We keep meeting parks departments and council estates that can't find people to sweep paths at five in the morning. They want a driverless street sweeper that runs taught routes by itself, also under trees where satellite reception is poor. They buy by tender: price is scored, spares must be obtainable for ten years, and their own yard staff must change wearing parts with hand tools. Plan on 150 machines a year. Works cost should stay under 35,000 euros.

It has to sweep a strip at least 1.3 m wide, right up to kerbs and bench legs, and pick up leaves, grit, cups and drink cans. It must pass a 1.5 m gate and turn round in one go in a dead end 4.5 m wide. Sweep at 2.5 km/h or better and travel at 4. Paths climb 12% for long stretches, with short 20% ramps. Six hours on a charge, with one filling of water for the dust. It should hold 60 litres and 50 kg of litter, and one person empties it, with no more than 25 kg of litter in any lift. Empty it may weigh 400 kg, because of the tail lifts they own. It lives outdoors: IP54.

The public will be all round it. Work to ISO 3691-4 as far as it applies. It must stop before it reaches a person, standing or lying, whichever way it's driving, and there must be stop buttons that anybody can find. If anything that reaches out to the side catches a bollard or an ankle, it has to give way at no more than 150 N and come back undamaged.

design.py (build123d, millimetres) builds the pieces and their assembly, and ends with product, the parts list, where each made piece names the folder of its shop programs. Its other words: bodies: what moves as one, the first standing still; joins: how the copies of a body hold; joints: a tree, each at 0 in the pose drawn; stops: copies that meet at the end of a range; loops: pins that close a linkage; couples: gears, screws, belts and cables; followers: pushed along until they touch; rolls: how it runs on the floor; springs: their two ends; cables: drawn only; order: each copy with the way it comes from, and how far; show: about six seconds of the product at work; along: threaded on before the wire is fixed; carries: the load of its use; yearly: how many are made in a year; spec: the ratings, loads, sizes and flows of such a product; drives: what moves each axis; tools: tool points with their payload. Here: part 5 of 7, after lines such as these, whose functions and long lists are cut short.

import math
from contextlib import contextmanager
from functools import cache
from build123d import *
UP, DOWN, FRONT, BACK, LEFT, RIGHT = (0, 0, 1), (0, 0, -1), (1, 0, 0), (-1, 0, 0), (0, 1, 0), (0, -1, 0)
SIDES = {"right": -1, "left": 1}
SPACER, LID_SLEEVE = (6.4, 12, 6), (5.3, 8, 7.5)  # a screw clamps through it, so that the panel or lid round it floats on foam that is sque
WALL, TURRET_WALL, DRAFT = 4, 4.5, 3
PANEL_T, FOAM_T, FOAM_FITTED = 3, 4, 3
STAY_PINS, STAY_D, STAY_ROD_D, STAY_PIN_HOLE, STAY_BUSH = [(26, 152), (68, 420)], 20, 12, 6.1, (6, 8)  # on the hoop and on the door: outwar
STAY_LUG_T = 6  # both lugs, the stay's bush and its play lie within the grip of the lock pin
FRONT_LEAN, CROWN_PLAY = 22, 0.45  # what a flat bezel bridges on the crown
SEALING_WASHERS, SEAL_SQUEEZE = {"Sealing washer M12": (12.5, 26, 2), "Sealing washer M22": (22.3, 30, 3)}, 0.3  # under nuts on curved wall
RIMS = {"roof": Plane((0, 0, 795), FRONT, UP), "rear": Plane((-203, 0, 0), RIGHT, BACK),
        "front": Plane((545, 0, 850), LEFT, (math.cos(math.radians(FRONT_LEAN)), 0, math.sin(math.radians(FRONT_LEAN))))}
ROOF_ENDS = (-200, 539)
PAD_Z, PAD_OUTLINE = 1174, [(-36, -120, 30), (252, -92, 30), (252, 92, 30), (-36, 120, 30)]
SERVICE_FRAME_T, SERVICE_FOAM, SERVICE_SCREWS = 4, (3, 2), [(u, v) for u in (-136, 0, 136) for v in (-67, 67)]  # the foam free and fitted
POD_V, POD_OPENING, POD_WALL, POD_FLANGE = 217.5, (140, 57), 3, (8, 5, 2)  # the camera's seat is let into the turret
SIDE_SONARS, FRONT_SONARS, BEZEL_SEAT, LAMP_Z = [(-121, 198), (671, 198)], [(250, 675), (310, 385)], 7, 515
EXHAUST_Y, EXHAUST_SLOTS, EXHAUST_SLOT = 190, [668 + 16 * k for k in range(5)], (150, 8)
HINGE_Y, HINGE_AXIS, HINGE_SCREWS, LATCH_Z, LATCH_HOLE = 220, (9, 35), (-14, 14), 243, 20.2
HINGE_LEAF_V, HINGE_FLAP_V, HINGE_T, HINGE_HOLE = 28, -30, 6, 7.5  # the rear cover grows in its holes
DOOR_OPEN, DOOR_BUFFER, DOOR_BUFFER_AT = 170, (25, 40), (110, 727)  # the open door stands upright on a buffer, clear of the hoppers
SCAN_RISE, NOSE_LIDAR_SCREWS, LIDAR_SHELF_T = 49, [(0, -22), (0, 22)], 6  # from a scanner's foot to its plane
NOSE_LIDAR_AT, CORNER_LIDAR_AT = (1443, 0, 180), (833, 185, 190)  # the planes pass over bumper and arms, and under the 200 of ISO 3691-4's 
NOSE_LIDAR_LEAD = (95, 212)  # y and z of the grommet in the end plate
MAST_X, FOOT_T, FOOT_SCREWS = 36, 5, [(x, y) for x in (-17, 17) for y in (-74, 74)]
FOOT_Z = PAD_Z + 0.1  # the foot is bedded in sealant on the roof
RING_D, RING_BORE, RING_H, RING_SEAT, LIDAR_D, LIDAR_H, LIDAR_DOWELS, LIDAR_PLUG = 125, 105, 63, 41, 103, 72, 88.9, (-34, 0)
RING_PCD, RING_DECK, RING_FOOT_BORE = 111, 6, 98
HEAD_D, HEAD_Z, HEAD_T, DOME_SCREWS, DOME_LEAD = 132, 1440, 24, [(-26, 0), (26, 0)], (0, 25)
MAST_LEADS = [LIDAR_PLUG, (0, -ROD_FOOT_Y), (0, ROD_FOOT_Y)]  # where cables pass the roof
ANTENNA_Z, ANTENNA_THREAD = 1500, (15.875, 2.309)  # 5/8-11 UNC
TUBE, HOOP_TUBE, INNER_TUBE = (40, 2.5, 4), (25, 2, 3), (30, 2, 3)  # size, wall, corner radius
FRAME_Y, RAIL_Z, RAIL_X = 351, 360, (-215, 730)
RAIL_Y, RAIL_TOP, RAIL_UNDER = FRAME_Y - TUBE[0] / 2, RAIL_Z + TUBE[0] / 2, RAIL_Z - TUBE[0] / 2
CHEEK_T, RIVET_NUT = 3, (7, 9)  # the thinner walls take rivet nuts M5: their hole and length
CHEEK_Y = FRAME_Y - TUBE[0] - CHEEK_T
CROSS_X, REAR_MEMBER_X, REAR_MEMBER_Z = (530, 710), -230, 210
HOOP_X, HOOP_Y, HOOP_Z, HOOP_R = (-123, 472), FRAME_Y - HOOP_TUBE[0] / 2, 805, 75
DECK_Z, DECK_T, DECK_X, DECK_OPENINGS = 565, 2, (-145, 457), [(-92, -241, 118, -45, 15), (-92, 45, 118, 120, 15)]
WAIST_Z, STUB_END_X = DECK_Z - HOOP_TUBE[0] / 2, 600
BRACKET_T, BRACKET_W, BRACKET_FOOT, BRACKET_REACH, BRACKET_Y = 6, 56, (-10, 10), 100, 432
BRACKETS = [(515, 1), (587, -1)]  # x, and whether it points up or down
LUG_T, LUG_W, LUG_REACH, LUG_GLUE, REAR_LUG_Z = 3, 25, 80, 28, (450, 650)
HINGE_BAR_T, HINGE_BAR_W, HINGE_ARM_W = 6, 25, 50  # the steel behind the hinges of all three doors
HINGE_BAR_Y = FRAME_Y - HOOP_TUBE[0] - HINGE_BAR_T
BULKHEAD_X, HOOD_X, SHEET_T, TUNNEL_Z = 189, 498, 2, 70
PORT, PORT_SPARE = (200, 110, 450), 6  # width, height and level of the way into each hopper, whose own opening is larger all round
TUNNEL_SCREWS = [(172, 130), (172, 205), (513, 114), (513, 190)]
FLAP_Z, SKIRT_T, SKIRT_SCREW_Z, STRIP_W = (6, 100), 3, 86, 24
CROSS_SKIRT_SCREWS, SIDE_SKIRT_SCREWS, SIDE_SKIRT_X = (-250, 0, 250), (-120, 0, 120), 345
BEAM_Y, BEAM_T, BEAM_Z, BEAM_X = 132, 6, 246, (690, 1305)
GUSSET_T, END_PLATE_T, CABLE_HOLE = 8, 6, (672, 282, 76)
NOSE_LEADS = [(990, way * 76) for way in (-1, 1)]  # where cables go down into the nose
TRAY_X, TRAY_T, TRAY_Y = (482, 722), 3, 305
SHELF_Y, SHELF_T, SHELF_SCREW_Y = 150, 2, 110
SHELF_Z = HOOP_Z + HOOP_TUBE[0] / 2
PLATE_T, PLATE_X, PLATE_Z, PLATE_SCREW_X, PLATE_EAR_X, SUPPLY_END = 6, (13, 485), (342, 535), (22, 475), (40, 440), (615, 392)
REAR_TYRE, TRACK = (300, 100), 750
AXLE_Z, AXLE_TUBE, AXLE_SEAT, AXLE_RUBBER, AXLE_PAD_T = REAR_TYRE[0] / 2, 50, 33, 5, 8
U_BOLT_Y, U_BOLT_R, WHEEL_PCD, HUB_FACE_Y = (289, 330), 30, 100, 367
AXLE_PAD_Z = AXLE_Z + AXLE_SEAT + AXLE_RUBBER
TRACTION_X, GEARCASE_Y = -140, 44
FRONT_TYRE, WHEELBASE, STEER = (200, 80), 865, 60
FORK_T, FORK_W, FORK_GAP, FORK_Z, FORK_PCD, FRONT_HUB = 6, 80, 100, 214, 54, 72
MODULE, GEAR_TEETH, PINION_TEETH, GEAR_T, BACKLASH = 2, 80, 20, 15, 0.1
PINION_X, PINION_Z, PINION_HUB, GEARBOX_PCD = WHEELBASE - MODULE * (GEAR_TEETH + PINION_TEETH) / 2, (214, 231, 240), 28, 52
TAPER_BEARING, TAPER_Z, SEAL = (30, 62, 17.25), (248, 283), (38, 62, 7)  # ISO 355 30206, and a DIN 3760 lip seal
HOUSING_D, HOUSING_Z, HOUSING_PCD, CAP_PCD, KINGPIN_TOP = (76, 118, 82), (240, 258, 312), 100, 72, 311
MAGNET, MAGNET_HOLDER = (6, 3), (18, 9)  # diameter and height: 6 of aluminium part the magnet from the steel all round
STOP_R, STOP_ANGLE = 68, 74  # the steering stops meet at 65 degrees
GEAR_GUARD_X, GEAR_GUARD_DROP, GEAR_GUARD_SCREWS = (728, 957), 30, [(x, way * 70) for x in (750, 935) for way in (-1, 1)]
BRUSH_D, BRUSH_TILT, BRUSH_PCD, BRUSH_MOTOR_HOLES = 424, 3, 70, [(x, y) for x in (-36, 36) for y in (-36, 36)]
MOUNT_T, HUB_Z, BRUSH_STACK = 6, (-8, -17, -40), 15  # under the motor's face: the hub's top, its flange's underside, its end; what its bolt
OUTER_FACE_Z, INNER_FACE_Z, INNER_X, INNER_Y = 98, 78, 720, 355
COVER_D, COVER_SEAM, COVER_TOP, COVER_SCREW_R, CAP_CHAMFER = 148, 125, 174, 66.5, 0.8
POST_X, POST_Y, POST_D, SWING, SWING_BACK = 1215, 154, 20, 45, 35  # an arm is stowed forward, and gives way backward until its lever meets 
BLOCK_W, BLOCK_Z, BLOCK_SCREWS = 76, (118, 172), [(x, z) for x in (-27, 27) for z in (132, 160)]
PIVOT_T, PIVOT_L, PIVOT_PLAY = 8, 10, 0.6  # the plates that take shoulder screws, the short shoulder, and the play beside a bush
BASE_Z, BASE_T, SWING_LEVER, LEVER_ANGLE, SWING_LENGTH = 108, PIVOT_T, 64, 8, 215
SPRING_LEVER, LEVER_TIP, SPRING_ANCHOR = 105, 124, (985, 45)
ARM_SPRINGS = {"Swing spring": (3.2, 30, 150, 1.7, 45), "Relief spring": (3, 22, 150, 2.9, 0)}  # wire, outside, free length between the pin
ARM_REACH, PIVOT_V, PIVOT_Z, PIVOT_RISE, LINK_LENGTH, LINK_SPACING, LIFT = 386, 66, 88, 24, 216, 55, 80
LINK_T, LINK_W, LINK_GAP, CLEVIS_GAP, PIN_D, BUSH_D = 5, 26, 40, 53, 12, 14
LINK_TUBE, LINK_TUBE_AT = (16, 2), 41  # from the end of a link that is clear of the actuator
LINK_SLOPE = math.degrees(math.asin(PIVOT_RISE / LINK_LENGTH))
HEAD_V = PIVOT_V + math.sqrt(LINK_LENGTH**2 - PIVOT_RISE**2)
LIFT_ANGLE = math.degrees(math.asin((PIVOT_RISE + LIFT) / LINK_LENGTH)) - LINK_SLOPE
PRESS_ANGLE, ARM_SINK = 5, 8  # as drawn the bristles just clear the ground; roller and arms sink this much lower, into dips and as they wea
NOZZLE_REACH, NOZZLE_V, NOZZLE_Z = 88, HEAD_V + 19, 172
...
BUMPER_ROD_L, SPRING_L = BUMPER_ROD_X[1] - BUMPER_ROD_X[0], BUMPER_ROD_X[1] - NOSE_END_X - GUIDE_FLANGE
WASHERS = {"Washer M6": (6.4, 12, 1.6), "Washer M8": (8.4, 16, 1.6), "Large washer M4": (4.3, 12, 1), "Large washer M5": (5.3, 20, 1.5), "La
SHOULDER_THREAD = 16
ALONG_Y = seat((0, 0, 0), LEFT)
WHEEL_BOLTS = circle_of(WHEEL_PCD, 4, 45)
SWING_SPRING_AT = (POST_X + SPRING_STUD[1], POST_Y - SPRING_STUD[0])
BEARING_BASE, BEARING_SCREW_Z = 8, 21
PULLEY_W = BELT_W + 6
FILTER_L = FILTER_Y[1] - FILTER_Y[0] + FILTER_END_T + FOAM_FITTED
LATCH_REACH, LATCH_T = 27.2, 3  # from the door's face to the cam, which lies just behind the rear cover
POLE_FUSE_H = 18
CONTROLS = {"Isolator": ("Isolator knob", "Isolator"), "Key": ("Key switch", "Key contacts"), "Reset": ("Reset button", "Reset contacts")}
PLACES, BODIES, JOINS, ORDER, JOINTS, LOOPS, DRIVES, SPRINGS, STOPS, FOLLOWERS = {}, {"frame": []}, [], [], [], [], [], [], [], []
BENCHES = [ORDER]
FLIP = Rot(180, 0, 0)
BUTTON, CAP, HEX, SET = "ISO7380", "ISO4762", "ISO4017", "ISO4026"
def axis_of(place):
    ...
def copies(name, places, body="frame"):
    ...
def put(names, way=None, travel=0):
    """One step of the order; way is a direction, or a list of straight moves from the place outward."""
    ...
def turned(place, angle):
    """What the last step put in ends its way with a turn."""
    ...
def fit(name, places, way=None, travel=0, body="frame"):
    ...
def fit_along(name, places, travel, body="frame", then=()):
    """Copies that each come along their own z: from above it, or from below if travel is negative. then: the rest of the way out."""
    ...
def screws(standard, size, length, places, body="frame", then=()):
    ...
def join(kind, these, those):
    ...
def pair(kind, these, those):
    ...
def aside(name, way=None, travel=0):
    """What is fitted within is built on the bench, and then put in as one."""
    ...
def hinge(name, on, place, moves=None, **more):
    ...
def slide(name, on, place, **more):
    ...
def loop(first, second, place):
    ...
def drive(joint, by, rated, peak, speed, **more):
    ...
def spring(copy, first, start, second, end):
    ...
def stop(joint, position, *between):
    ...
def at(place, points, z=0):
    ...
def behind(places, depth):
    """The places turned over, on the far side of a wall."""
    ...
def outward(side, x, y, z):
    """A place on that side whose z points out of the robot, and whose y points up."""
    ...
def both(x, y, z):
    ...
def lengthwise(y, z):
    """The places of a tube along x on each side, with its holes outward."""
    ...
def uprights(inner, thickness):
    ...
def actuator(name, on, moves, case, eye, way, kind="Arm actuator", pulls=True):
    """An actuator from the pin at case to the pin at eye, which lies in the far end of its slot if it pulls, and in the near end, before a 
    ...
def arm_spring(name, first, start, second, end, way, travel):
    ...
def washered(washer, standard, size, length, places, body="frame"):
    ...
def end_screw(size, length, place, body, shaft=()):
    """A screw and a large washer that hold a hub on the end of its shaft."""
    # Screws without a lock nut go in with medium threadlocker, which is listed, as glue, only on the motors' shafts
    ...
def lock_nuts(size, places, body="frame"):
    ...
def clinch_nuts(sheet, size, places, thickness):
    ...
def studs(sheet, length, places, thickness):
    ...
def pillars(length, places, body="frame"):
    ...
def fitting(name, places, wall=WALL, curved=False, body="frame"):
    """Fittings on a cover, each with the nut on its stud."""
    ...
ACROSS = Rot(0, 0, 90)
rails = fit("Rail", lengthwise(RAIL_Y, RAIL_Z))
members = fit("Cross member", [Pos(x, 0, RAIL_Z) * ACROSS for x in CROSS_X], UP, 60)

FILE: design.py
cheeks = fit("Cheek", uprights(CHEEK_Y, CHEEK_T), DOWN, 340)
pair("weld", rails, cheeks)
rear_member = fit("Rear member", [Pos(REAR_MEMBER_X, 0, REAR_MEMBER_Z) * ACROSS], BACK, 80)
join("weld", cheeks, rear_member)
AXLE_SEATS = [Pos(0, side * (CHEEK_Y + CHEEK_T / 2), AXLE_PAD_Z) for side in (-1, 1)]
pair("weld", cheeks, fit("Axle pad", AXLE_SEATS, DOWN, 140))
bulkhead = fit("Bulkhead", [Plane.YZ.offset(BULKHEAD_X).location], UP, 500)
join("weld", cheeks, bulkhead)
join("weld", bulkhead, fit("Splitter", [Pos(BULKHEAD_X + SHEET_T, 0, PORT[2] - PORT[1] / 2)], FRONT, 20))
PUMP = seat((HOOD_X + SHEET_T, *PUMP_AT), FRONT, RIGHT)
with aside("hood", UP, 520):
    hood = fit("Hood", [Pos()])
    studs(hood, 12, at(PUMP, PUMP_SCREWS), SHEET_T)
join("weld", cheeks + bulkhead, hood)
gussets = fit("Gusset", uprights(BEAM_Y, GUSSET_T), DOWN, 290)
join("weld", gussets, members)
beam = fit("Nose beam", [Pos()], FRONT, 130)
join("weld", beam, gussets)
LIFT_PIN_Z, TIE_Z = LIFT_SHAFT_AT[1] + LEVER_UP, SWING_Z + EYE_W / 2 + EYE_PLAY
join("weld", beam, fit("Anchor", [at_y(LEVER_Y).location * Pos(ANCHOR_X, LIFT_PIN_Z)], UP, 340))
join("weld", beam, fit("Beam tie", [Pos(SWING_CASE_X, 0, TIE_Z)], DOWN, 90))
GUIDE, NOSE_END = (seat((x, 0, GUIDE_Z), FRONT) for x in (GUIDE_X, NOSE_END_X))
guides = fit("Bumper guide", [GUIDE], DOWN, 130) + fit("End plate", [Pos()], FRONT, 30)
join("weld", beam, guides)
NOSE_LIDAR = Pos(NOSE_LIDAR_AT) * Pos(0, 0, -SCAN_RISE)
CORNER_LIDARS = [Pos(CORNER_LIDAR_AT[0], side * CORNER_LIDAR_AT[1], CORNER_LIDAR_AT[2] + SCAN_RISE) * FLIP for side in (-1, 1)]
join("weld", guides[1:], fit("Lidar shelf", [NOSE_LIDAR * Pos(0, 0, -LIDAR_SHELF_T)], FRONT, 20))
pair("weld", gussets, fit("Lidar arm", [CORNER_LIDARS[0] * Pos(0, 0, -LIDAR_SHELF_T), CORNER_LIDARS[1] * FLIP], UP, 200))
join("weld", members[1:], fit("Hanger", [at_y(HORN_Y).location * Pos(HORN_AT[0], HANGER_Z)], UP, 200))
BATTERY = Pos(BATTERY_X, 0, RAIL_TOP + TRAY_T)
with aside("tray", UP, 200):
    tray = fit("Battery tray", [Pos(0, 0, RAIL_TOP)])
    clinch_nuts(tray, 6, at(BATTERY, BATTERY_SCREWS), TRAY_T)
join("weld", members, tray)
hoops = fit("Hoop", [Pos(HOOP_X[0], 0, 0)], UP, 200)
waist = fit("Waist tube", lengthwise(HOOP_Y, WAIST_Z), UP, 300)
deck = fit("Deck", [Pos(0, 0, DECK_Z)], FRONT, 700)
hoops += fit("Hoop", [Pos(HOOP_X[1], 0, 0)], UP, 460)
stubs = fit("Waist stub", lengthwise(HOOP_Y, WAIST_Z), UP, 300)
join("weld", hoops, rails + waist)
join("weld", hoops[1:], stubs)
join("weld", deck, waist + bulkhead)
FILTER_END_SEATS = [at_y(y).location * Pos(*FILTER_AT) for y in (FILTER_Y[0], FILTER_Y[1] + FILTER_END_T)]
filter_box = [copy for turn in (0, 180) for copy in fit("Filter box", [Pos(FILTER_AT[0], sum(FILTER_Y) / 2, FILTER_AT[1]) * Rot(0, 0, turn)], UP, 270)]
pair("weld", filter_box, filter_box[1:])
join("weld", deck, filter_box)
BLOWER = outward(1, FILTER_AT[0], FILTER_Y[1] + FILTER_END_T, FILTER_AT[1])
filter_ends = []
for name, place, face, points, length in zip(("Filter frame", "Fan wall"), FILTER_END_SEATS, (FILTER_END_SEATS[0] * Pos(0, 0, FILTER_END_T), BLOWER), (LID_SCREWS, FILTER_SCREWS), (25, 15)):
    with aside(name.lower(), *((UP, 270) if filter_ends else (RIGHT, 500))):
        filter_ends += fit(name, [place])
        studs(filter_ends[-1:], length, at(face, points), FILTER_END_T)
        if points is LID_SCREWS:
            rail_seats = [seat((FILTER_AT[0] + x, 0, FILTER_AT[1] + z), LEFT) for x, z in (polar((FILTER_D + FILTER_RAIL_D) / 2 + 1, angle) for angle in (-45, -135))]
            filter_rails = fit("Filter rail", rail_seats, LEFT, 20)
join("weld", deck + filter_box + filter_rails, filter_ends)
HINGE_MIDDLES = {side: Pos((high.position - low.position) / 2) * low for side, (low, high) in SIDE_HINGES.items()}
STAY_PLANES = {side: high * STAY_PLANE for side, (_, high) in SIDE_HINGES.items()}
STAY_SEATS = {side: [seat(pin.position, DOOR.y_dir, (0, side, 0)) * Pos(0, 0, -PIVOT_T / 2) for pin in at(plane, STAY_PINS)] for side, plane in STAY_PLANES.items()}  # in the plane of the rib's underside
STAY_LUG_Z = (PIVOT_PLAY - EYE_PLAY, -EYE_PLAY - EYE_W - PIVOT_PLAY - STAY_LUG_T)  # the undersides of a fork's two lugs, from that plane
hinge_webs = fit("Hinge web", uprights(HINGE_BAR_Y, HINGE_BAR_T), BACK, 60)
hinge_bars = fit("Hinge bar", [place * Pos(0, 0, -WALL - HINGE_BAR_T) for place in HINGE_MIDDLES.values()], BACK, 30)
pair("weld", hinge_webs, hinge_bars)
join("weld", hinge_bars, fit("Lintel", [DOOR.location * Pos(0, HINGE_LEAF_V, -WALL - HINGE_BAR_T)], BACK, 30))
join("weld", hoops[:1], hinge_webs)
for side, (fork, _) in STAY_SEATS.items():
    join("weld", hoops[:1], fit("Stay lug", [fork * Pos(0, 0, z) for z in STAY_LUG_Z], (0, side, 0), 20))
join("weld", rails[:1], fit("Cock tab", [Pos(COCK_AT) * Pos(0, 0, -COCK_TAB[1])], RIGHT, 20))

FRAME_WELDED, RIVETING = len(ORDER), []


def member_at(point):
    """The frame's tube that a point lies on."""
    if round(point.X) in HOOP_X:
        return hoops[point.X > 0]
    return (rails if point.Z < RAIL_TOP + 1 else waist if point.X < HOOP_X[1] else stubs)[point.Y > 0]


def into_frame(places, grip, wall=None, then=(), by_hand=False):
    """Screws through grip into rivet nuts, which are set when the frame has been coated."""
    # A rivet nut is drawn as a plain sleeve, without the bulge that setting raises behind the wall
    seats = [place * Pos(0, 0, -grip) for place in places]
    BENCHES.append(RIVETING)
    pair("crimp", [wall or member_at(place.position) for place in seats], fit_along("Rivet nut", [place * Pos(0, 0, -RIVET_NUT[1]) for place in seats], 14))
    BENCHES.pop()
    fit_along("Thumb screw", places, 15) if by_hand else screws(BUTTON, 5, 12, places, then=then)


pair("press", gussets, fit_along("Gusset grommet", both(CABLE_HOLE[0], BEAM_Y + GUSSET_T, CABLE_HOLE[1]), 20))
join("press", beam, fit_along("Nose grommet", at(Pos(), NOSE_LEADS, BEAM_Z), 20))

# Rear axle and wheels
fit("Axle rubber", [place * Pos(0, 0, -AXLE_RUBBER) for place in AXLE_SEATS], DOWN, 140)
TRACTION = outward(1, TRACTION_X, GEARCASE_Y, AXLE_Z)
axle = copies("Axle housing", [Pos(0, 0, AXLE_Z)]) + copies("Traction motor", [TRACTION]) + copies("Traction brake", [TRACTION * Pos(0, 0, 158)]) + copies("Traction encoder", [TRACTION * Pos(0, 0, 200)])
half_shafts = {word: copies("Half shaft", [outward(side, 0, 0, AXLE_Z)], word + " wheel") for word, side in SIDES.items()}
put(axle + half_shafts["right"] + half_shafts["left"], DOWN, 170)
for word, side in SIDES.items():
    fit("U-bolt", [Pos(0, side * y, AXLE_Z) for y in U_BOLT_Y], DOWN, 150)
    for y, then in zip(U_BOLT_Y, ([(100, 0, 0)], [])):
        fit_along("Lock nut M10", [Pos(x, side * y, AXLE_PAD_Z + AXLE_PAD_T) for x in (-U_BOLT_R, U_BOLT_R)], 20, then=then)
    wheel, place = word + " wheel", outward(side, 0, TRACK / 2, AXLE_Z)
    put(copies("Rear rim", [place], wheel) + copies("Rear tyre", [place], wheel), (0, side, 0), 130)
    screws(HEX, 10, 16, at(place, WHEEL_BOLTS, HUB_FACE_Y - TRACK / 2 + 5), wheel)
    hinge(wheel, "frame", seat(place.position, LEFT))
    drive(wheel, ["Traction motor-1", *half_shafts[word]], 61, 149, 529, brake=True, **{"with": ("left" if side < 0 else "right") + " wheel"})  # one brake, ahead of the differential

# Steering
KINGPIN, PINION = Pos(WHEELBASE, 0, 0), Pos(PINION_X, 0, BEAM_Z) * Rot(0, 0, 180 / PINION_TEETH)
UNDER_BEAM = Pos(0, 0, BEAM_Z)
servo = put(copies("Steering motor", [Pos(PINION_X, 0, BEAM_Z)]) + copies("Steering output", [PINION], "pinion"), UP, 220)
screws(CAP, 5, 12, behind(at(UNDER_BEAM, GEARBOX_SCREWS), BEAM_T))
fit("Steering pinion", [PINION * Pos(0, 0, PINION_Z[0] - BEAM_Z)], DOWN, 60, "pinion")
end_screw(5, 12, PINION * Pos(0, 0, PINION_Z[0] - BEAM_Z) * FLIP, "pinion", servo[1:])
housing = fit("Kingpin housing", [KINGPIN], UP, 100)
screws(CAP, 8, 16, behind(at(UNDER_BEAM, HOUSING_BOLTS), BEAM_T))

screws(CAP, 8, 16, behind(at(UNDER_BEAM, STOP_SCREWS), BEAM_T))  # their heads are the steering stops
lock_nuts(8, at(UNDER_BEAM, STOP_SCREWS))
TAPER_SEATS = [KINGPIN * Pos(0, 0, TAPER_Z[0]), KINGPIN * Pos(0, 0, KINGPIN_NUT_Z) * FLIP]
cones, cups = copies("Taper cone", TAPER_SEATS, "fork"), copies("Taper cup", TAPER_SEATS)
put([cones[0], cups[0]], DOWN, 40)
join("press", housing, cups + fit("Kingpin seal", [KINGPIN * Pos(0, 0, HOUSING_Z[0])], DOWN, 20))
with aside("fork", DOWN, 260):
    kingpin = fit("Kingpin", [KINGPIN], body="fork")
    holder = fit("Magnet holder", [KINGPIN * Pos(0, 0, KINGPIN_TOP - MAGNET_HOLDER[1])], UP, 15, "fork")
    join("glue", holder, kingpin + fit("Encoder magnet", [KINGPIN * Pos(0, 0, KINGPIN_TOP - MAGNET[1])], UP, 10, "fork"))
    gear = fit("Steering gear", [KINGPIN * Pos(0, 0, FORK_Z)], DOWN, 40, "fork")
    join("press", gear, fit("Stop dowel", [KINGPIN * Pos(STOP_R, 0, FORK_Z)], UP, 110, "fork"))
    with aside("fork weldment", DOWN, 20):
        crown = fit("Fork crown", [KINGPIN * Pos(0, 0, FORK_Z - FORK_T)], body="fork")
        join("weld", crown, fit("Fork leg", [KINGPIN * place for place in uprights(FORK_GAP / 2, FORK_T)], DOWN, 20, "fork"))
    screws(BUTTON, 8, 30, behind(at(KINGPIN, FORK_BOLTS, FORK_Z), FORK_T), "fork")
put([cones[1], cups[1]], UP, 50)
fit("Kingpin nut", [KINGPIN * Pos(0, 0, KINGPIN_NUT_Z)], UP, 30, "fork")
KINGPIN_CAP = KINGPIN * Pos(0, 0, HOUSING_Z[2])
fit("Kingpin cap", [KINGPIN_CAP], UP, 30)
screws(BUTTON, 4, 12, at(KINGPIN_CAP, CAP_SCREWS, CAP_T))
fit("Steering encoder", [KINGPIN_CAP * Pos(0, 0, CAP_T)], UP, 30)
screws(BUTTON, 4, 8, at(KINGPIN_CAP, ENCODER_SCREWS, CAP_T + 3))
GEAR_GUARD = UNDER_BEAM * Pos(0, 0, -BEAM_T - GEAR_GUARD_DROP)
pillars(GEAR_GUARD_DROP, behind(at(UNDER_BEAM, GEAR_GUARD_SCREWS), BEAM_T))
fit("Gear guard", [GEAR_GUARD], DOWN, 170)
screws(BUTTON, 6, 12, behind(at(GEAR_GUARD, GEAR_GUARD_SCREWS), SHEET_T))
FRONT_WHEEL = outward(1, WHEELBASE, 0, FRONT_TYRE[0] / 2)
with aside("front wheel", DOWN, 160):
    rim = put(copies("Front rim", [FRONT_WHEEL], "front wheel") + copies("Front tyre", [FRONT_WHEEL], "front wheel"))[:1]
    front_axle = fit("Front axle", [FRONT_WHEEL], LEFT, 110, "fork")
    for place in both(WHEELBASE, FRONT_HUB / 2 - 14, FRONT_TYRE[0] / 2):
        inner, outer = put(copies("Wheel bearing inner", [place], "fork") + copies("Wheel bearing outer", [place], "front wheel"), axis_of(place), 40)
        pair("press", [inner, outer], front_axle + rim)
    fit_along("Wheel spacer", both(WHEELBASE, FRONT_HUB / 2, FRONT_TYRE[0] / 2), 20, "fork")
screws(HEX, 10, 25, both(WHEELBASE, FORK_GAP / 2 + FORK_T, FRONT_TYRE[0] / 2), "fork")
hinge("steering", "frame", KINGPIN * Pos(0, 0, TAPER_Z[0]), "fork", range=[-STEER, STEER])
hinge("pinion", "frame", PINION)
hinge("front wheel", "fork", FRONT_WHEEL)
drive("steering", servo, 58, 150, 45)


def flange_bearings(places, body, turning):
    for place in places:
        put(copies("Flange bearing", [place], body) + copies("Bearing insert", [place], turning), axis_of(place), 50)
        screws(CAP, 8, 16, at(place, [(way * BEARING_HOLES / 2, 0) for way in (-1, 1)], BEARING_BASE), body)


def lock_collars(places, turning):
    screws(SET, 5, 6, [place * seat((0, SHAFT_D / 2 + 6, BEARING_SCREW_Z), LEFT) for place in places], turning)


def brush_drive(name, place, body):
    """A gearmotor on its mount, with the hub on its shaft."""
    motor = put(copies("Brush motor", [place], body) + copies("Brush output", [place], name), axis_of(place), 60)
    screws(CAP, 6, 16, at(place, BRUSH_MOTOR_HOLES, 9), body)
    fit_along("Brush hub", [place], -50, name)
    end_screw(8, 16, place * Pos(0, 0, HUB_Z[2]) * FLIP, name, motor[1:])
    hinge(name, body, place)
    drive(name, motor, 7, 14, 720)


def brush_bolts(name, place):
    washered("Washer M8", HEX, 8, 25, behind(at(place, BRUSH_BOLTS, HUB_Z[1]), BRUSH_STACK), name)


def pivot_screw(place, body, length=PIVOT_L, then=(), nut_then=()):
    """A shoulder screw in its tapped plate, locked by a nut behind this."""
    fit_along(f"Shoulder screw {length}", [place], length + SHOULDER_THREAD + 2, body, then)
    fit_along("Thin nut M10", behind([place], PIVOT_T), 12, body, nut_then)


# Skirts and sides of the roller tunnel
def skirt(name, strip, place, points):
    """Hangs a skirt with its strip, and gives the places of their screws."""
    fit(name, [place], DOWN, 110)
    fit(strip, [place * Pos(0, 0, SKIRT_T)], DOWN, 110)
    return at(place, [(u, 0) for u in points], SKIRT_T + SHEET_T)


def tunnel_side(side):
    face = CHEEK_Y + 2 * CHEEK_T
    hem = outward(side, SIDE_SKIRT_X, face, SKIRT_SCREW_Z)
    with aside(f"tunnel side {side:+}", (0, side, 0), 110):
        clinch_nuts(fit("Tunnel side", [upright_at(side, face - CHEEK_T, CHEEK_T)]), 5, at(hem, [(u, 0) for u in SIDE_SKIRT_SCREWS]), CHEEK_T)
        screws(BUTTON, 5, 10, skirt("Side skirt", "Side strip", hem, SIDE_SKIRT_SCREWS))
    into_frame([outward(side, x, face, z) for x, z in TUNNEL_SCREWS], CHEEK_T, cheeks[side > 0], by_hand=side < 0)


for name, x, way, wall in (("Rear skirt", BULKHEAD_X, -1, *bulkhead), ("Front skirt", HOOD_X + SHEET_T, 1, *hood)):
    into_frame(skirt(name, "Cross strip", seat((x, 0, SKIRT_SCREW_Z), (way, 0, 0), (0, way, 0)), CROSS_SKIRT_SCREWS), SKIRT_T + SHEET_T, wall)
fit_along("Pump", [PUMP], 14, then=[(0, 0, -200)])
lock_nuts(5, at(PUMP, PUMP_SCREWS, 3))

# Roller frame, roller and belt. A worn roller slides out through the right door: the arm comes off by its lock pin and set screw, the tunnel side by its thumb screws.
LIFT_AXIS = seat((LIFT_SHAFT_AT[0], 0, LIFT_SHAFT_AT[1]), LEFT)
LIFT_BEARINGS = [place * FLIP for place in both(LIFT_SHAFT_AT[0], BEAM_Y, LIFT_SHAFT_AT[1])]
ROLLER = Pos(ROLLER_AT[0], 0, ROLLER_AT[1])
ROLLER_BEARINGS = both(ROLLER_AT[0], ARM_Y + ARM_T, ROLLER_AT[1])
ROLLER_MOTOR = at_y(ARM_Y).location * Pos(*ROLLER_MOTOR_AT) * Rot(0, 0, BELT_ANGLE)
LEVER_FACE = at_y(LEVER_Y - LEVER_T).location


def trailing_arm(name, side):
    hub = fit("Lift hub", [outward(side, LIFT_SHAFT_AT[0], ARM_Y, LIFT_SHAFT_AT[1]) * FLIP], body="roller frame")
    join("weld", hub, fit(name, [upright_at(side, ARM_Y, ARM_T)], (0, side, 0), 20, "roller frame"))
    flange_bearings([ROLLER_BEARINGS[side > 0]], "roller frame", "roller")
    return hub


flange_bearings(LIFT_BEARINGS, "frame", "roller frame")
with aside("lever", DOWN, 330):
    lever_hub = fit("Lift hub", [LIFT_AXIS * Pos(0, 0, LEVER_Y)], body="roller frame")
    join("weld", lever_hub, fit("Lift lever", [at_y(LEVER_Y).location * Pos(*LIFT_SHAFT_AT)], RIGHT, 20, "roller frame"))
lift_shaft = fit("Lift shaft", [Pos(LIFT_AXIS.position)], LEFT, 800, "roller frame")
tunnel_side(1)
with aside("motor arm", LEFT, 230):
    trailing_arm("Motor arm", 1)
    roller_motor = put(copies("Roller motor", [ROLLER_MOTOR], "roller frame") + copies("Roller output", [ROLLER_MOTOR], "roller motor"), RIGHT, 70)
    washered("Washer M6", CAP, 6, 20, behind(at(ROLLER_MOTOR, circle_of(ROLLER_MOTOR_PCD, 4)), ARM_T), "roller frame")
roller_shaft = fit("Roller shaft", [ROLLER], LEFT, 830, "roller")
# The spring pins are drawn solid and as fitted; free, they are slit and 0.4 over their holes
join("press", roller_shaft, fit("Roller pin", [ROLLER * Pos(0, ROLLER_PIN_Y, -35)], DOWN, 190, "roller"))
fit("Roller", [ROLLER * ALONG_Y], RIGHT, 700, "roller")
tunnel_side(-1)
with aside("roller arm", RIGHT, 110):
    right_hub = trailing_arm("Roller arm", -1)
join("press", lift_shaft, fit("Hub pin", [Pos(LIFT_SHAFT_AT[0], y, LIFT_SHAFT_AT[1] - HUB_D / 2) for y in LIFT_PIN_Y[1:]], DOWN, 60, "roller frame"))
join("rests", right_hub, fit("Lock pin", [Pos(LIFT_SHAFT_AT[0], LIFT_PIN_Y[0], LIFT_SHAFT_AT[1] + HUB_D / 2)], [(0, 0, 65), (0, -120, 0)], body="roller frame"))
lock_collars(LIFT_BEARINGS, "roller frame")
lock_collars(ROLLER_BEARINGS, "roller")
GUARD = seat((ROLLER_AT[0], GUARD_Y[0], ROLLER_AT[1]), LEFT) * Rot(0, 0, -BELT_ANGLE)
GUARD_PLATE = GUARD * Pos(0, 0, ARM_Y + ARM_T + GUARD_PILLARS[0] - GUARD_Y[0])
pillars(GUARD_PILLARS[0], at(GUARD_PLATE, GUARD_SCREWS, -GUARD_PILLARS[0]), "roller frame")
fit_along("Guard plate", [GUARD_PLATE], 70, "roller frame")
pillars(GUARD_PILLARS[1], at(GUARD_PLATE, GUARD_SCREWS, SHEET_T), "roller frame")
ROLLER_PULLEY = ROLLER * seat((0, BELT_Y, 0), LEFT, UP)
fit("Roller pulley", [ROLLER_PULLEY], LEFT, 100, "roller")
join("press", roller_shaft, fit("Hub pin", [ROLLER * Pos(0, BELT_Y + PULLEY_PIN, -HUB_D / 2)], UP, 45, "roller"))
MOTOR_PULLEY = ROLLER_MOTOR * Pos(0, 0, ARM_Y - BELT_Y)
fit("Motor pulley", [MOTOR_PULLEY], LEFT, 100, "roller motor")
end_screw(5, 12, MOTOR_PULLEY * Pos(0, 0, -PULLEY_W / 2) * FLIP, "roller motor", roller_motor[1:])
BENCHES[-1].append({"put": copies("Belt", [at_y(BELT_Y).location * Pos(*ROLLER_AT) * Rot(0, 0, BELT_ANGLE)], "roller frame"), "in_place": "wound"})
fit_along("Belt guard", [GUARD], 70, "roller frame")
washered("Large washer M6", BUTTON, 6, 12, [GUARD * place for place in GUARD_SEATS], "roller frame")
EYE_Y = LEVER_Y - LEVER_T - EYE_PLAY - EYE_W / 2
lifter = actuator("lift", "frame", "roller frame", *(at_y(EYE_Y).location * Pos(x, LIFT_PIN_Z) for x in (ANCHOR_X, LIFT_SHAFT_AT[0])), [(0, -14, 0), (300, 0, 0)], "Lift actuator")
pivot_screw(LEVER_FACE * Pos(ANCHOR_X, LIFT_PIN_Z), "frame", EYE_W)
pivot_screw(LEVER_FACE * Pos(LIFT_SHAFT_AT[0], LIFT_PIN_Z), "roller frame", EYE_W)
hinge("roller lift", "frame", LIFT_AXIS, "roller frame", range=[-PRESS_ANGLE, ROLLER_LIFT])
hinge("roller", "roller frame", ROLLER * ALONG_Y)
hinge("roller motor", "roller frame", seat(ROLLER_MOTOR.position, LEFT))
# No linear actuator has a brake: its screw locks itself, and holds as one does
drive("roller lift", lifter, 88, 110, 3.5, brake=True)
drive("roller", roller_motor, 10, 20, 4500)

# Inner brushes
INNER_PIVOTS = both(INNER_PIVOT[0], BEAM_Y + GUSSET_T, INNER_PIVOT[1])
BUSH_SEAT, HORN_SEATS = Pos(0, 0, PIVOT_PLAY + 1) * FLIP, at(at_y(HORN_Y - LEVER_T).location, [(HORN_AT[0], HANGER_Z), HORN_AT])
INNER_SEATS = {word: INNER * Pos(0, side * INNER_Y, 0) * Rot(0, 0, 90 * side) for word, side in SIDES.items()}
with aside("inner frame", DOWN, 260):
    inner_tube = fit("Inner tube", [INNER * Pos(INNER_TUBE_X, 0, INNER_TUBE[0] / 2) * ACROSS], body="inner frame")
    mounts = fit("Inner mount", [INNER * Pos(0, -INNER_Y, 0) * FLIP, INNER * Pos(0, INNER_Y, -MOUNT_T)], DOWN, 20, "inner frame")
    arms = fit("Inner arm", [INNER * place for place in uprights(BEAM_Y + GUSSET_T + PIVOT_PLAY + 1, PIVOT_T)], BACK, 40, "inner frame")
    join("weld", inner_tube, mounts + arms + fit("Inner horn", [INNER * at_y(HORN_Y).location], UP, 40, "inner frame"))
    pair("press", arms, fit_along("Pivot bush", [place * BUSH_SEAT for place in INNER_PIVOTS], 12, "inner frame"))
    for word, place in INNER_SEATS.items():
        brush_drive(word + " inner brush", place, "inner frame")
for place in INNER_PIVOTS:
    pivot_screw(place, "frame")
hinge("inner lift", "frame", INNER_PIVOTS[0], "inner frame", range=list(INNER_LIFT))
inner_lifter = actuator("inner lift", "frame", "inner frame", *(place * Pos(0, 0, EYE_PLAY + EYE_W / 2) for place in HORN_SEATS), [(0, -14, 0), (0, 0, -340)])
for place, body in zip(HORN_SEATS, ("frame", "inner frame")):
    pivot_screw(place, body, EYE_W, [(0, -15, 0), (0, 0, -340)])
drive("inner lift", inner_lifter, 58, 70, 2.5, brake=True)

# Bumper. The switch is shut only while the striker lies before it, and opens after 3 of the travel.
bushes = [fit_along("Guide bush", places, 12) for places in (behind(at(GUIDE, GUIDE_HOLES), 0), at(NOSE_END, GUIDE_HOLES))]
for plate, its_bushes in zip(guides, bushes):
    join("press", [plate], its_bushes)
STRIKER, CARRIER = (seat((x, 0, GUIDE_Z), FRONT) for x in (BUMPER_ROD_X[0] - STRIKER_T, BUMPER_ROD_X[1]))
BUMPER_SWITCH = STRIKER * Pos(0, 0, STRIKER_T + SWITCH_GAP) * FLIP
fit_along("Bumper switch", [BUMPER_SWITCH], -15, then=[(0, 0, -120)])
fit_along("Thin nut M12", [GUIDE * Pos(0, 0, END_PLATE_T)], SWITCH_L, then=[(0, 0, -120)])
pillars(BUFFER_PILLAR, [NOSE_END])
buffer = fit_along("Buffer", [NOSE_END * Pos(0, 0, BUFFER_PILLAR)], 20)
for copy, place in zip(fit("Bumper spring", at(NOSE_END, GUIDE_HOLES, GUIDE_FLANGE), FRONT, 60), PLACES["Bumper spring"]):
    spring(copy, "frame", place, "bumper", place * Pos(0, 0, SPRING_L))
with aside("bumper", FRONT, 340):
    carrier = fit("Bumper carrier", [CARRIER], body="bumper")
    join("weld", carrier, fit("Bumper", [BUMPER], FRONT, 20, "bumper"))
    fit("Bumper rod", at(STRIKER, GUIDE_HOLES, STRIKER_T), BACK, 20, "bumper")
    screws(HEX, 10, 25, at(CARRIER, GUIDE_HOLES, CARRIER_T), "bumper")
striker = fit("Striker", [STRIKER], [(-25, 0, 0), (0, 0, -140)], body="bumper")
screws(HEX, 10, 25, behind(at(STRIKER, GUIDE_HOLES), 0), "bumper")
slide("bumper", "frame", NOSE_END * FLIP, range=[0, BUMPER_TRAVEL])
stop("bumper", 0, *striker, bushes[0][0])
stop("bumper", BUMPER_TRAVEL, *carrier, *buffer)

# Outriggers
ARMS = {word: Pos(POST_X, side * POST_Y, 0) * Rot(0, 0, 90 * side) for word, side in SIDES.items()}
HEAD_SEATS = {word: Pos(POST_X, side * (POST_Y + ARM_REACH), OUTER_FACE_Z - MOUNT_T / 2) * Rot(0, BRUSH_TILT, 0) * Pos(0, 0, MOUNT_T / 2) * Rot(0, 0, 90 * side) for word, side in SIDES.items()}
NOZZLE_X = POST_X + CLEVIS_GAP / 2 + LINK_T
for word, side in SIDES.items():
    arm, head, post_body, head_body, out = ARMS[word], HEAD_SEATS[word], word + " post", word + " head", (0, side, 0)
    cheek_seats = [arm * place for place in uprights(CLEVIS_GAP / 2, LINK_T)]
    pins = {(end, level): arm * at_y(0).location * Pos(v, z + level * LINK_SPACING) for end, v, z in (("post", PIVOT_V, PIVOT_Z), ("head", HEAD_V, HEAD_PIVOT_Z)) for level in (0, 1)}
    post_block = fit("Post block", [Pos(arm.position)], out, 60)
    block_seats = [outward(side, POST_X + x, 2 * POST_Y - BEAM_Y, z) for x, z in BLOCK_SCREWS]
    screws(CAP, 6, 50, block_seats)
    join("press", post_block, fit_along("Post bush", [arm * Pos(0, 0, BLOCK_Z[0]) * FLIP, arm * Pos(0, 0, BLOCK_Z[1])], 20))
    anchor, stud_seat = Pos(SWING_CASE_X, side * SWING_ROD_AT[1], SWING_Z), Pos(SWING_ROD_AT[0], side * SWING_ROD_AT[1], SWING_Z)
    swinger = actuator(word + " swing", "frame", post_body, anchor, stud_seat, [(-18, 0, 0), (0, 0, -90)], pulls=False)
    turned(seat((BEAM_X[1], 0, SWING_Z), RIGHT), 2)
    pivot_screw(anchor * Pos(0, 0, TIE_Z - SWING_Z) * FLIP, "frame", EYE_W, nut_then=[(-30, 0, 0), (0, 0, -120)])
    with aside(post_body, DOWN, 110):
        plate = fit("Swing plate", [arm * Pos(0, 0, BASE_Z) if side < 0 else arm * Pos(0, 0, BASE_Z + BASE_T) * FLIP], body=post_body)
        join("weld", plate, fit("Post", [arm * Pos(0, 0, BASE_Z)], UP, 20, post_body) + fit("Clevis plate", cheek_seats, UP, 40, post_body))
    end_screw(8, 16, arm * Pos(0, 0, POST_TOP), post_body)
    pivot_screw(stud_seat * Pos(0, 0, -EYE_W / 2 - EYE_PLAY), post_body, EYE_W, [(58, 0, 0), (0, -side * 24, 0), (0, 0, -140)])
    for level, which in enumerate(("lower", "upper")):
        body, place = f"{word} {which} link", pins["post", level] * Rot(0, 0, LINK_SLOPE)
        with aside(body, out, 60):
            spacer = fit("Link tube", [place * Pos(LINK_LENGTH - LINK_TUBE_AT if level else LINK_TUBE_AT, 0)], body=body)
            for way in (-1, 1):
                face = place if way > 0 else place * FLIP
                bar = fit_along("Link bar", [face * Pos(0, 0, LINK_GAP / 2)], 20, body)
                join("weld", spacer, bar)
                join("press", bar, fit_along("Link bush", at(face, [(0, 0), (LINK_LENGTH, 0)], LINK_GAP / 2 + LINK_T), 10, body))
        if not level:
            raiser = actuator(word + " lift", post_body, head_body, pins["post", 1], pins["head", 0], [(0, 0, 90)])
    with aside(head_body, out, 60):
        mount = fit("Outrigger mount", [head * Pos(0, 0, -MOUNT_T)], body=head_body)
        plates = fit("Head plate", cheek_seats, UP, 30, head_body)
        join("weld", mount, plates)
        bar = Pos(NOZZLE_X, side * (POST_Y + NOZZLE_V), NOZZLE_Z)
        join("weld", [plates[side < 0]], fit("Nozzle bar", [bar], FRONT, 20, head_body))
        fit_along("Nozzle", [bar * Pos(NOZZLE_REACH, 0) * FLIP], 30, head_body)
        brush_drive(word + " brush", head, head_body)
        cover = fit_along("Motor cover", [head], 170, head_body)
        join("press", cover, fit_along("Motor grommet", [head * COVER_LEAD], 15, head_body))
        screws("TAPPING", 4.2, 19, behind(at(head, COVER_SCREWS), MOUNT_T), head_body)
        join("glue", cover, fit_along("Motor cap", [head * Pos(0, 0, COVER_SEAM)], 50, head_body))
    eyes = {}
    for (end, level), place in pins.items():
        body, pin, diagonal = f"{word} {end}", seat(place.position, FRONT) * Pos(0, 0, CLEVIS_GAP / 2 + LINK_T), (end == "post") == level
        if diagonal:
            fit("Eye spacer", [face * Pos(0, 0, EYE_W / 2 + 0.15) for face in (place, place * FLIP)], UP if level else DOWN, 40, body)
            eyes[body] = pin * Pos(0, 0, sum(SPRING_SEAT) / 2)
        fit_along("Relief pin" if diagonal else "Link pin", [pin], 75, body)
        fit("E-clip", [pin * Pos(0, 0, -PIN_GRIP - 1.225) * Rot(0, 0, -90)], UP, 20, body)
    # The relief spring pulls with 194 N, and leaves 37 N of the head's weight on the bristles
    arm_spring("Relief spring", post_body, eyes[post_body], head_body, eyes[head_body], FRONT, 120)
    for body, eye in eyes.items():
        fit("E-clip", [eye * Pos(0, 0, (SPRING_SEAT[1] - SPRING_SEAT[0]) / 2 + 0.025) * Rot(0, 0, -90)], UP, 20, body)
    hinge(word + " swing", "frame", seat(arm.position + Vector(0, 0, BLOCK_Z[0]), (0, 0, -side)), post_body, range=[-SWING_BACK, SWING])
    stop(word + " swing", -SWING_BACK, *plate, guides[1])
    hinge(word + " lift", post_body, pins["post", 0], word + " lower link", range=[-ARM_SINK, round(LIFT_ANGLE, 1)])
    hinge(word + " upper link", post_body, pins["post", 1])
    hinge(head_body, word + " lower link", pins["head", 0])
    loop(word + " upper link", head_body, pins["head", 1])
    drive(word + " swing", swinger, 28, 30, 15, brake=True)
    drive(word + " lift", raiser, 27, 32, 5.5, brake=True)

# The swing spring holds its lever against the actuator with 21 N m: 55 N on the head fold the arm back, and it returns by itself
for word, side in SIDES.items():
    anchor, stud_seat = (Pos(x, side * y, BASE_Z + BASE_T) for x, y in (SPRING_ANCHOR, SWING_SPRING_AT))
    lying = Pos(0, 0, ARM_SPRINGS["Swing spring"][0] / 2 + 0.05)
    arm_spring("Swing spring", "frame", anchor * lying, word + " post", stud_seat * lying, [(0, -side * 50, 0), (0, 0, -90)], 0)
    pivot_screw(anchor * Pos(0, 0, TIE_Z - BASE_Z - BASE_T) * FLIP, "frame", EYE_W, nut_then=[(70, -side * 45, 0), (0, 0, -120)])
    pivot_screw(stud_seat, word + " post", then=[(0, -side * 55, 0)])

# Filter, blower and water. Cartridge, lid and shaker are screwed together and hang in rubber; they come out through the right door, by the shaker as a grip.
FILTER_LID = FILTER_END_SEATS[0] * Pos(0, 0, FILTER_END_T + FOAM_FITTED)
with aside("filter lid", RIGHT, 600):
    lid = fit("Filter lid", [FILTER_LID])
    join("glue", lid, fit("Filter gasket", [FILTER_LID * Pos(0, 0, -FOAM_T)], LEFT, 10))
    join("press", lid, fit_along("Lid grommet", at(FILTER_LID, LID_SCREWS, FILTER_END_T), 10))
    fit("Filter", [FILTER_LID * Pos(0, 0, -FILTER_L)], LEFT, 20)
    fit_along("Shaker", [FILTER_LID * Pos(0, 0, FILTER_END_T)], 15)
    screws(BUTTON, 5, 16, at(FILTER_LID, SHAKER_SCREWS, FILTER_END_T + 3))
for name, level in (("Lid sleeve", 0), ("Large washer M5", LID_SLEEVE[2]), ("Wing nut", LID_SLEEVE[2] + WASHERS["Large washer M5"][2])):
    fit_along(name, at(FILTER_LID, LID_SCREWS, level - FOAM_FITTED), 70)
blower = put(copies("Blower", [BLOWER]) + copies("Impeller", [BLOWER], "fan"), [(0, 14, 0), (60, 0, 0), (0, 0, 270)])
lock_nuts(5, at(BLOWER, FILTER_SCREWS, 3))
join("glue", blower[:1], fit("Exhaust duct", [seat((DUCT_X[0], EXHAUST_Y, FILTER_AT[1] + FAN_OUTLET_Z), BACK)], BACK, 160))
hinge("fan", "frame", BLOWER)
drive("fan", blower, 0.95, 1.5, 27000)
DRAIN = Pos(*DRAIN_AT, TANK_Z[0] + ROTO_WALL)
with aside("tank", UP, 290):
    tank = fit("Tank", [Pos()])
    fit("Drain outlet", [DRAIN], [(0, 0, TANK_PORT[1] - TANK_Z[0]), (TANK_PORT[0] - DRAIN_AT[0], 0, 0), (0, TANK_Y + 40, 0)])
    fit_along("Thin nut M20", behind([DRAIN], ROTO_WALL), 35)
    join("press", tank, fit("Tank plug", [Pos(*TANK_PLUG[:2], TANK_Z[1])], UP, 240) + fit("Level probe", [PROBE_SEAT], UP, 240) + fit("Port plug", [TANK_PORT_SEAT], LEFT, 30))
fit("Drain cock", [Pos(COCK_AT)], UP, 20)
fit_along("Thin nut M20", behind([Pos(COCK_AT)], COCK_TAB[1]), 20)
fit("Tank strap", [Pos(x, 0, 0) for x in STRAP_X], UP, 290)
into_frame([place for x in STRAP_X for place in both(x, FRAME_Y + STRAP_T, WAIST_Z)], STRAP_T)
HOPPERS = [Pos(0, side * HOPPER_Y, 0) for side in (-1, 1)]
join("glue", deck, fit("Deck gasket", [place * Pos(0, 0, DECK_Z - GASKET_T) for place in HOPPERS], BACK, 450))
join("glue", bulkhead, fit("Port gasket", [place * Plane.YZ.offset(BULKHEAD_X - GASKET_T).location for place in HOPPERS], BACK, 460))
HOPPER_SWITCHES = [place * TAG_SEAT * Pos(0, 0, TAG_GAP) * FLIP for place in HOPPERS]
SWITCH_SEATS = [place * Pos(TAG_X, 0, DECK_Z + DECK_T) for place in HOPPERS]
fit_along("Hopper switch", HOPPER_SWITCHES, -20, then=[(-50, 0, 0), (0, 0, -60), (-150, 0, 0)])

fit_along("Thin nut M12", SWITCH_SEATS + behind(SWITCH_SEATS, DECK_T), SWITCH_L, then=[(-50, 0, 0), (0, 0, -60), (-150, 0, 0)])

# Electrics
UNIT_SEATS = {}


def units(table, place_of):
    for name, u, v in table:
        UNIT_SEATS[fit_along(name, [place_of(u, v)], 20)[0]] = place_of(u, v)
    screws(BUTTON, 4, 8, [place for name, u, v in table for place in at(place_of(u, v), unit_screws(name), 3)])


for side in (-1, 1):
    for x, way in BRACKETS:
        fit("Side bracket", [Pos(x, 0, BRACKET_Z[way]) * Rot(0, 0, 90 - 90 * side) * Rot(0, 90 - 90 * way, 0)], (0, side, 0), 40)
        into_frame([Pos(x + u, side * HOOP_Y, BRACKET_Z[way] + BRACKET_T * (way > 0)) for u in BRACKET_FOOT], BRACKET_T, then=[(0, side * 50, 0)])
fit("Battery", [BATTERY], UP, 460)
screws(CAP, 6, 12, at(BATTERY, BATTERY_SCREWS, 4))
POLES = {sign: BATTERY * Pos(-60, sign * 200, BATTERY_SIZE[2] + 20) for sign in (-1, 1)}
fit_along("Pole fuse", [POLES[1]], 160)
screws(HEX, 8, 30, [POLES[1] * Pos(0, 0, POLE_FUSE_H)])
BOARD_CASE = outward(1, BOARD_AT[0], FRAME_Y + PLATE_T, BOARD_AT[1])
BOARD = BOARD_CASE * Pos(0, 0, STANDOFF)
for name, side, table in (("Driver plate", -1, RIGHT_UNITS), ("Supply plate", 1, LEFT_UNITS)):
    with aside(name.lower(), (0, side, 0), 110):
        plate = fit(name, [upright_at(side, FRAME_Y, PLATE_T)])
        if side > 0:
            fit_along("Board case", [BOARD_CASE], 20)
            fit_along("Controller board", [BOARD], 60)
            screws("ISO7045", 3, 6, at(BOARD, BOARD_HOLES, BOARD_T))
            fit_along("Board lid", [BOARD_CASE * Pos(0, 0, CASE_SIZE[2])], 20)
            screws(BUTTON, 4, 8, at(BOARD_CASE, CASE_EARS, 3) + at(BOARD_CASE, CASE_SCREWS, CASE_SIZE[2] + 3))
        units(table, lambda x, z: outward(side, x, FRAME_Y + PLATE_T, z))
    into_frame([outward(side, x, FRAME_Y + PLATE_T, z) for x, z in PLATE_SCREWS], PLATE_T)
RADIO_X = MAST_POST_X - TUBE[0] / 2 - RADIO_PLATE[2]
with aside("shelf", UP, 40):
    shelf = fit("Shelf", [Pos(0, 0, SHELF_Z)])
    clinch_nuts(shelf, 4, [place for name, x, y in SHELF_UNITS for place in at(Pos(x, y, SHELF_Z + SHELF_T), unit_screws(name))], SHELF_T)
    mast_post = fit("Mast post", [Pos(MAST_POST_X, 0) * Rot(0, -90, 0)], UP, 40)
    mast_plate = fit("Mast plate", [MAST * Pos(0, 0, MAST_POST_Z[1])], UP, 20)
    join("weld", mast_post, shelf + mast_plate + fit("Radio plate", [seat((RADIO_X, 0, POST_UNITS[0][2]), FRONT)], BACK, 20))
    join("press", mast_plate, fit_along("Roof grommet", behind(at(MAST, MAST_LEADS, MAST_POST_Z[1]), 0), 15))
    units(SHELF_UNITS, lambda x, y: Pos(x, y, SHELF_Z + SHELF_T))
    units(POST_UNITS, lambda y, z: seat((RADIO_X, y, z), BACK, UP))
into_frame(at(Pos(), SHELF_SCREWS, SHELF_Z + SHELF_T), SHELF_T)
join("press", guides[1:], fit_along("Roof grommet", [seat((NOSE_END_X, *NOSE_LIDAR_LEAD), FRONT)], 15))
fit("Nose lidar", [NOSE_LIDAR], UP, 90)
fit("Corner lidar", CORNER_LIDARS, FRONT, 70)
for place in (NOSE_LIDAR, *CORNER_LIDARS):
    screws(BUTTON, 4, 12, behind(at(place, NOSE_LIDAR_SCREWS), LIDAR_SHELF_T))


# Covers
def lugs(which, cover):
    normal = RIMS[which].z_dir
    places = [seat(Vector(x, side * FRAME_Y, z) + normal * LUG_REACH, (0, side, 0), normal) for side in (-1, 1) for x, z in LUG_SCREWS[which]]
    join("glue", cover, fit("Cover lug", places, -normal, 40))


def lug_screws(which):
    into_frame([place for x, z in LUG_SCREWS[which] for place in both(x, FRAME_Y + LUG_T, z)], LUG_T)


def sonars(places, curved=False, body="frame"):
    fit_along("Sonar bezel", places, 20, body)
    fitting("Sonar", [place * Pos(0, 0, BEZEL_SEAT) for place in places], WALL + BEZEL_SEAT + CROWN_PLAY * curved, curved, body)


def stop_button(which):
    fit_along("Stop button", [STOP_SEATS[which]], 25)
    if which == "rear":
        fit_along("Sealing washer M22", behind([STOP_SEATS[which]], STOP_DEPTHS[which] - SEALING_WASHERS["Sealing washer M22"][2] + SEAL_SQUEEZE / 2), 20)
    fit_along("Stop contacts", behind([STOP_SEATS[which]], STOP_DEPTHS[which]), 20)


with aside("turret", UP, 480):
    turret = fit("Turret", [Pos()])
    lugs("roof", turret)
    fit_along("Side camera", [*SIDE_CAMERA_SEATS, REAR_CAMERA_SEAT], 45)
    fit_along("Thin nut M40", behind([*SIDE_CAMERA_SEATS, REAR_CAMERA_SEAT], TURRET_WALL), 40)
    grille_plates = fit_along("Grille plate", GRILLE_BACKS, 20)
    join("glue", turret, grille_plates)
    pair("glue", grille_plates, fit_along("Speaker", [SPEAKER], 20) + fit_along("Vent", [VENT], 20))
    fitting("Warning lamp", [WARNING_LAMP_SEAT], TURRET_WALL)
    ROOF_EDGES = [band_skin("roof", 0).find_intersection_points(Axis((x, 0, PAD_Z), DOWN))[0][0] for x in ROOF_ENDS]
    join("glue", turret, fit("Roof seal", [Pos(edge) * Rot(0, 0, turn) for edge, turn in zip(ROOF_EDGES, (180, 0))], UP, 20))
    join("glue", turret, fit_along("Camera pod", [POD], 30) + fit_along("Service frame", behind([SERVICE], TURRET_WALL), 20))
    fitting("Front camera", [FRONT_CAMERA_SEAT], POD_WALL)
    join("glue", turret, fit_along("Visor", [TURRET_FACE.location], 30))
    for name, place in ANTENNA_SEATS.items():
        fitting(name, [place], TURRET_WALL)
    stop_button("roof")
lug_screws("roof")
MAST_FOOT, MAST_HEAD, LIDAR = (MAST * Pos(0, 0, z) for z in (FOOT_Z, HEAD_Z, FOOT_Z + FOOT_T + RING_SEAT))
with aside("mast", UP, 30):
    foot = fit("Mast foot", [MAST_FOOT])
    join("weld", foot, fit("Mast rod", [MAST, MAST * Rot(0, 0, 180)], UP, 20))
    join("press", foot, fit_along("Mast grommet", at(MAST_FOOT, [LIDAR_PLUG], FOOT_T), 15))
    with aside("roof lidar", FRONT, 140):
        ring = fit("Lidar ring", [MAST_FOOT * Pos(0, 0, FOOT_T)])
        for name, way in (("Lidar dowel", -1), ("Diamond pin", 1)):
            join("press", ring, fit(name, at(LIDAR, [(0, way * LIDAR_DOWELS / 2)], -RING_DECK), UP, 40))
        fit("Roof lidar", [LIDAR], UP, 45)
        fit_along("Lidar screw", behind([LIDAR], RING_DECK), 20)
    screws("ISO10642", 5, 16, behind(at(MAST_FOOT, RING_SCREWS), 0))
    with aside("mast head", UP, 110):
        fit("Mast head", [MAST_HEAD])
        fit("Dome camera", [MAST_HEAD], DOWN, 20)
        screws(BUTTON, 4, 30, at(MAST_HEAD, DOME_SCREWS, HEAD_T))
        fit("Antenna post", [MAST_HEAD * Pos(0, 0, HEAD_T)], UP, 25)
        fit("Satellite antenna", [MAST * Pos(0, 0, ANTENNA_Z)], UP, 25)
    screws(SET, 5, 5, both(MAST_X, HEAD_D / 2, HEAD_Z + HEAD_T / 2))
screws(BUTTON, 6, 16, at(MAST_FOOT, FOOT_SCREWS, FOOT_T))
# The leads of roof and mast are plugged in through the hatch, and the three units come out through it
SERVICE_LID = SERVICE * Pos(0, 0, SERVICE_FOAM[1])
with aside("service lid", axis_of(SERVICE), 40):
    join("glue", fit("Service lid", [SERVICE_LID]), fit_along("Service gasket", behind([SERVICE_LID], 0), 10))
screws(BUTTON, 4, 16, at(SERVICE_LID, SERVICE_SCREWS, SHEET_T))
with aside("front cover", RIMS["front"].z_dir, 330):
    lugs("front", fit("Front cover", [RIMS["front"].location]))
    sonars(FRONT_SONAR_SEATS, curved=True)
    fitting("Lamp", [LAMP_SEAT], curved=True)
lug_screws("front")
DRAWER_WAY = DRAWER * seat((0, 0, SLIDE_AT[1]), BACK)
SLIDE_SEATS = [DRAWER * seat((0, side * CHEEK_Y, SLIDE_AT[1]), (0, -side, 0)) for side in (-1, 1)]
with aside("drawer", axis_of(DRAWER_WAY), 520):
    drawer = fit("Drawer", [DRAWER], body="hopper")
    for place in SLIDE_SEATS:
        telescope = put(copies("Slide channel", [place]) + copies("Slide middle", [place], "slide middle") + copies("Slide runner", [place], "hopper"), -axis_of(place), 20)
        screws(BUTTON, 5, 8, at(place, [(u, 0) for u in DRAWER_SCREWS], SLIDE[2] + SHEET_T), "hopper")
    for word, tub in zip(SIDES, HOPPERS):
        with aside(word + " hopper", axis_of(DRAWER), 80):
            hopper = fit("Hopper", [tub * TUB], body="hopper")
            fit_along("Handle", [tub * HANDLE_SEAT], 20, "hopper")
            washered("Large washer M6", BUTTON, 6, 16, behind([tub * place for place in HANDLE_SEATS], ROTO_WALL), "hopper")
            bar = tub * seat((CARRY_BAR[0], 0, CARRY_BAR[1]), LEFT)
            fit("Carry bar", [bar], [(68, 0, 0), (0, 0, 80)], body="hopper")
            turned(Pos(bar.position), 48)
            washered("Large washer M6", BUTTON, 6, 16, [tub * place for place in BAR_SEATS], "hopper")
            join("press", hopper, fit_along("Hopper tag", [tub * TAG_SEAT], 15, "hopper"))
        join("rests", hopper, drawer)
for place in SLIDE_SEATS:
    screws(BUTTON, 5, 8, behind(at(place, [(u, 0) for u in SLIDE_SCREWS]), CHEEK_T))
HINGES = at(DOOR.location, [(-HINGE_Y, 0), (HINGE_Y, 0)])
with aside("rear cover", BACK, 200):
    lugs("rear", fit("Rear cover", [RIMS["rear"].location]))
    stop_button("rear")
    for which, (head, contacts) in CONTROLS.items():
        fit_along(head, [CONTROL_SEATS[which]], 25)
        fit_along(contacts, behind([CONTROL_SEATS[which]], WALL), 20)
    with aside("door", DOOR.z_dir, 60):
        rear_door = fit("Rear door", [DOOR.location], body="door")
        join("glue", rear_door, fit_along("Hinge plate", behind(at(DOOR_TOP, [(way * HINGE_Y, HINGE_FLAP_V) for way in (-1, 1)]), WALL), 20, "door"))
        sonars(REAR_SONAR_SEATS, body="door")
        put(copies("Hinge leaf", HINGES) + copies("Hinge flap", HINGES, "door"), axis_of(DOOR_TOP), 20)
        screws(BUTTON, 5, 16, behind(HINGE_SEATS["door"], WALL + PLATE_T), "door")
        put(copies("Latch body", [LATCH_SEAT], "door") + copies("Latch knob", [LATCH_SEAT], "latch"), BACK, 40)
        fit_along("Thin nut M20", behind([LATCH_SEAT], WALL), 35, "door")
    fit_along("Latch cam", [LATCH_SEAT * Pos(0, 0, -LATCH_REACH - LATCH_T)], -15, "latch")
    end_screw(4, 8, behind([LATCH_SEAT], LATCH_REACH + LATCH_T)[0], "latch")
    fit_along("Door buffer", [DOOR_BUFFER_SEAT], 20)
    fit_along("Large washer M6", behind([DOOR_BUFFER_SEAT], WALL), 20)
    fit_along("Nut M6", behind([DOOR_BUFFER_SEAT], WALL + WASHERS["Large washer M6"][2]), 14)
lug_screws("rear")
screws(BUTTON, 5, 16, [place * Pos(0, 0, HINGE_T) for place in HINGE_SEATS["cover"]])
hinge("latch", "door", LATCH_SEAT, range=[0, 90], holds_by=["Latch body-1", "Latch knob-1"])
hinge("door", "frame", DOOR.location * seat((0, *HINGE_AXIS), BACK), range=[0, DOOR_OPEN], after={"latch": 90}, holds_by=["Hinge leaf-1", "Hinge flap-1"])
opened = {"latch": 90, "door": DOOR_OPEN}
for name, on, members_of_slide in (("slide middle", "frame", telescope[:2]), ("hopper", "slide middle", telescope[1:])):  # the two stages add up to the drawer's travel
    slide(name, on, DRAWER_WAY, range=[0, SLIDE_TRAVEL / 2], after=opened, holds_by=members_of_slide)
    for position in (0, SLIDE_TRAVEL / 2):
        stop(name, position, *members_of_slide)
    opened = {**opened, name: SLIDE_TRAVEL / 2}
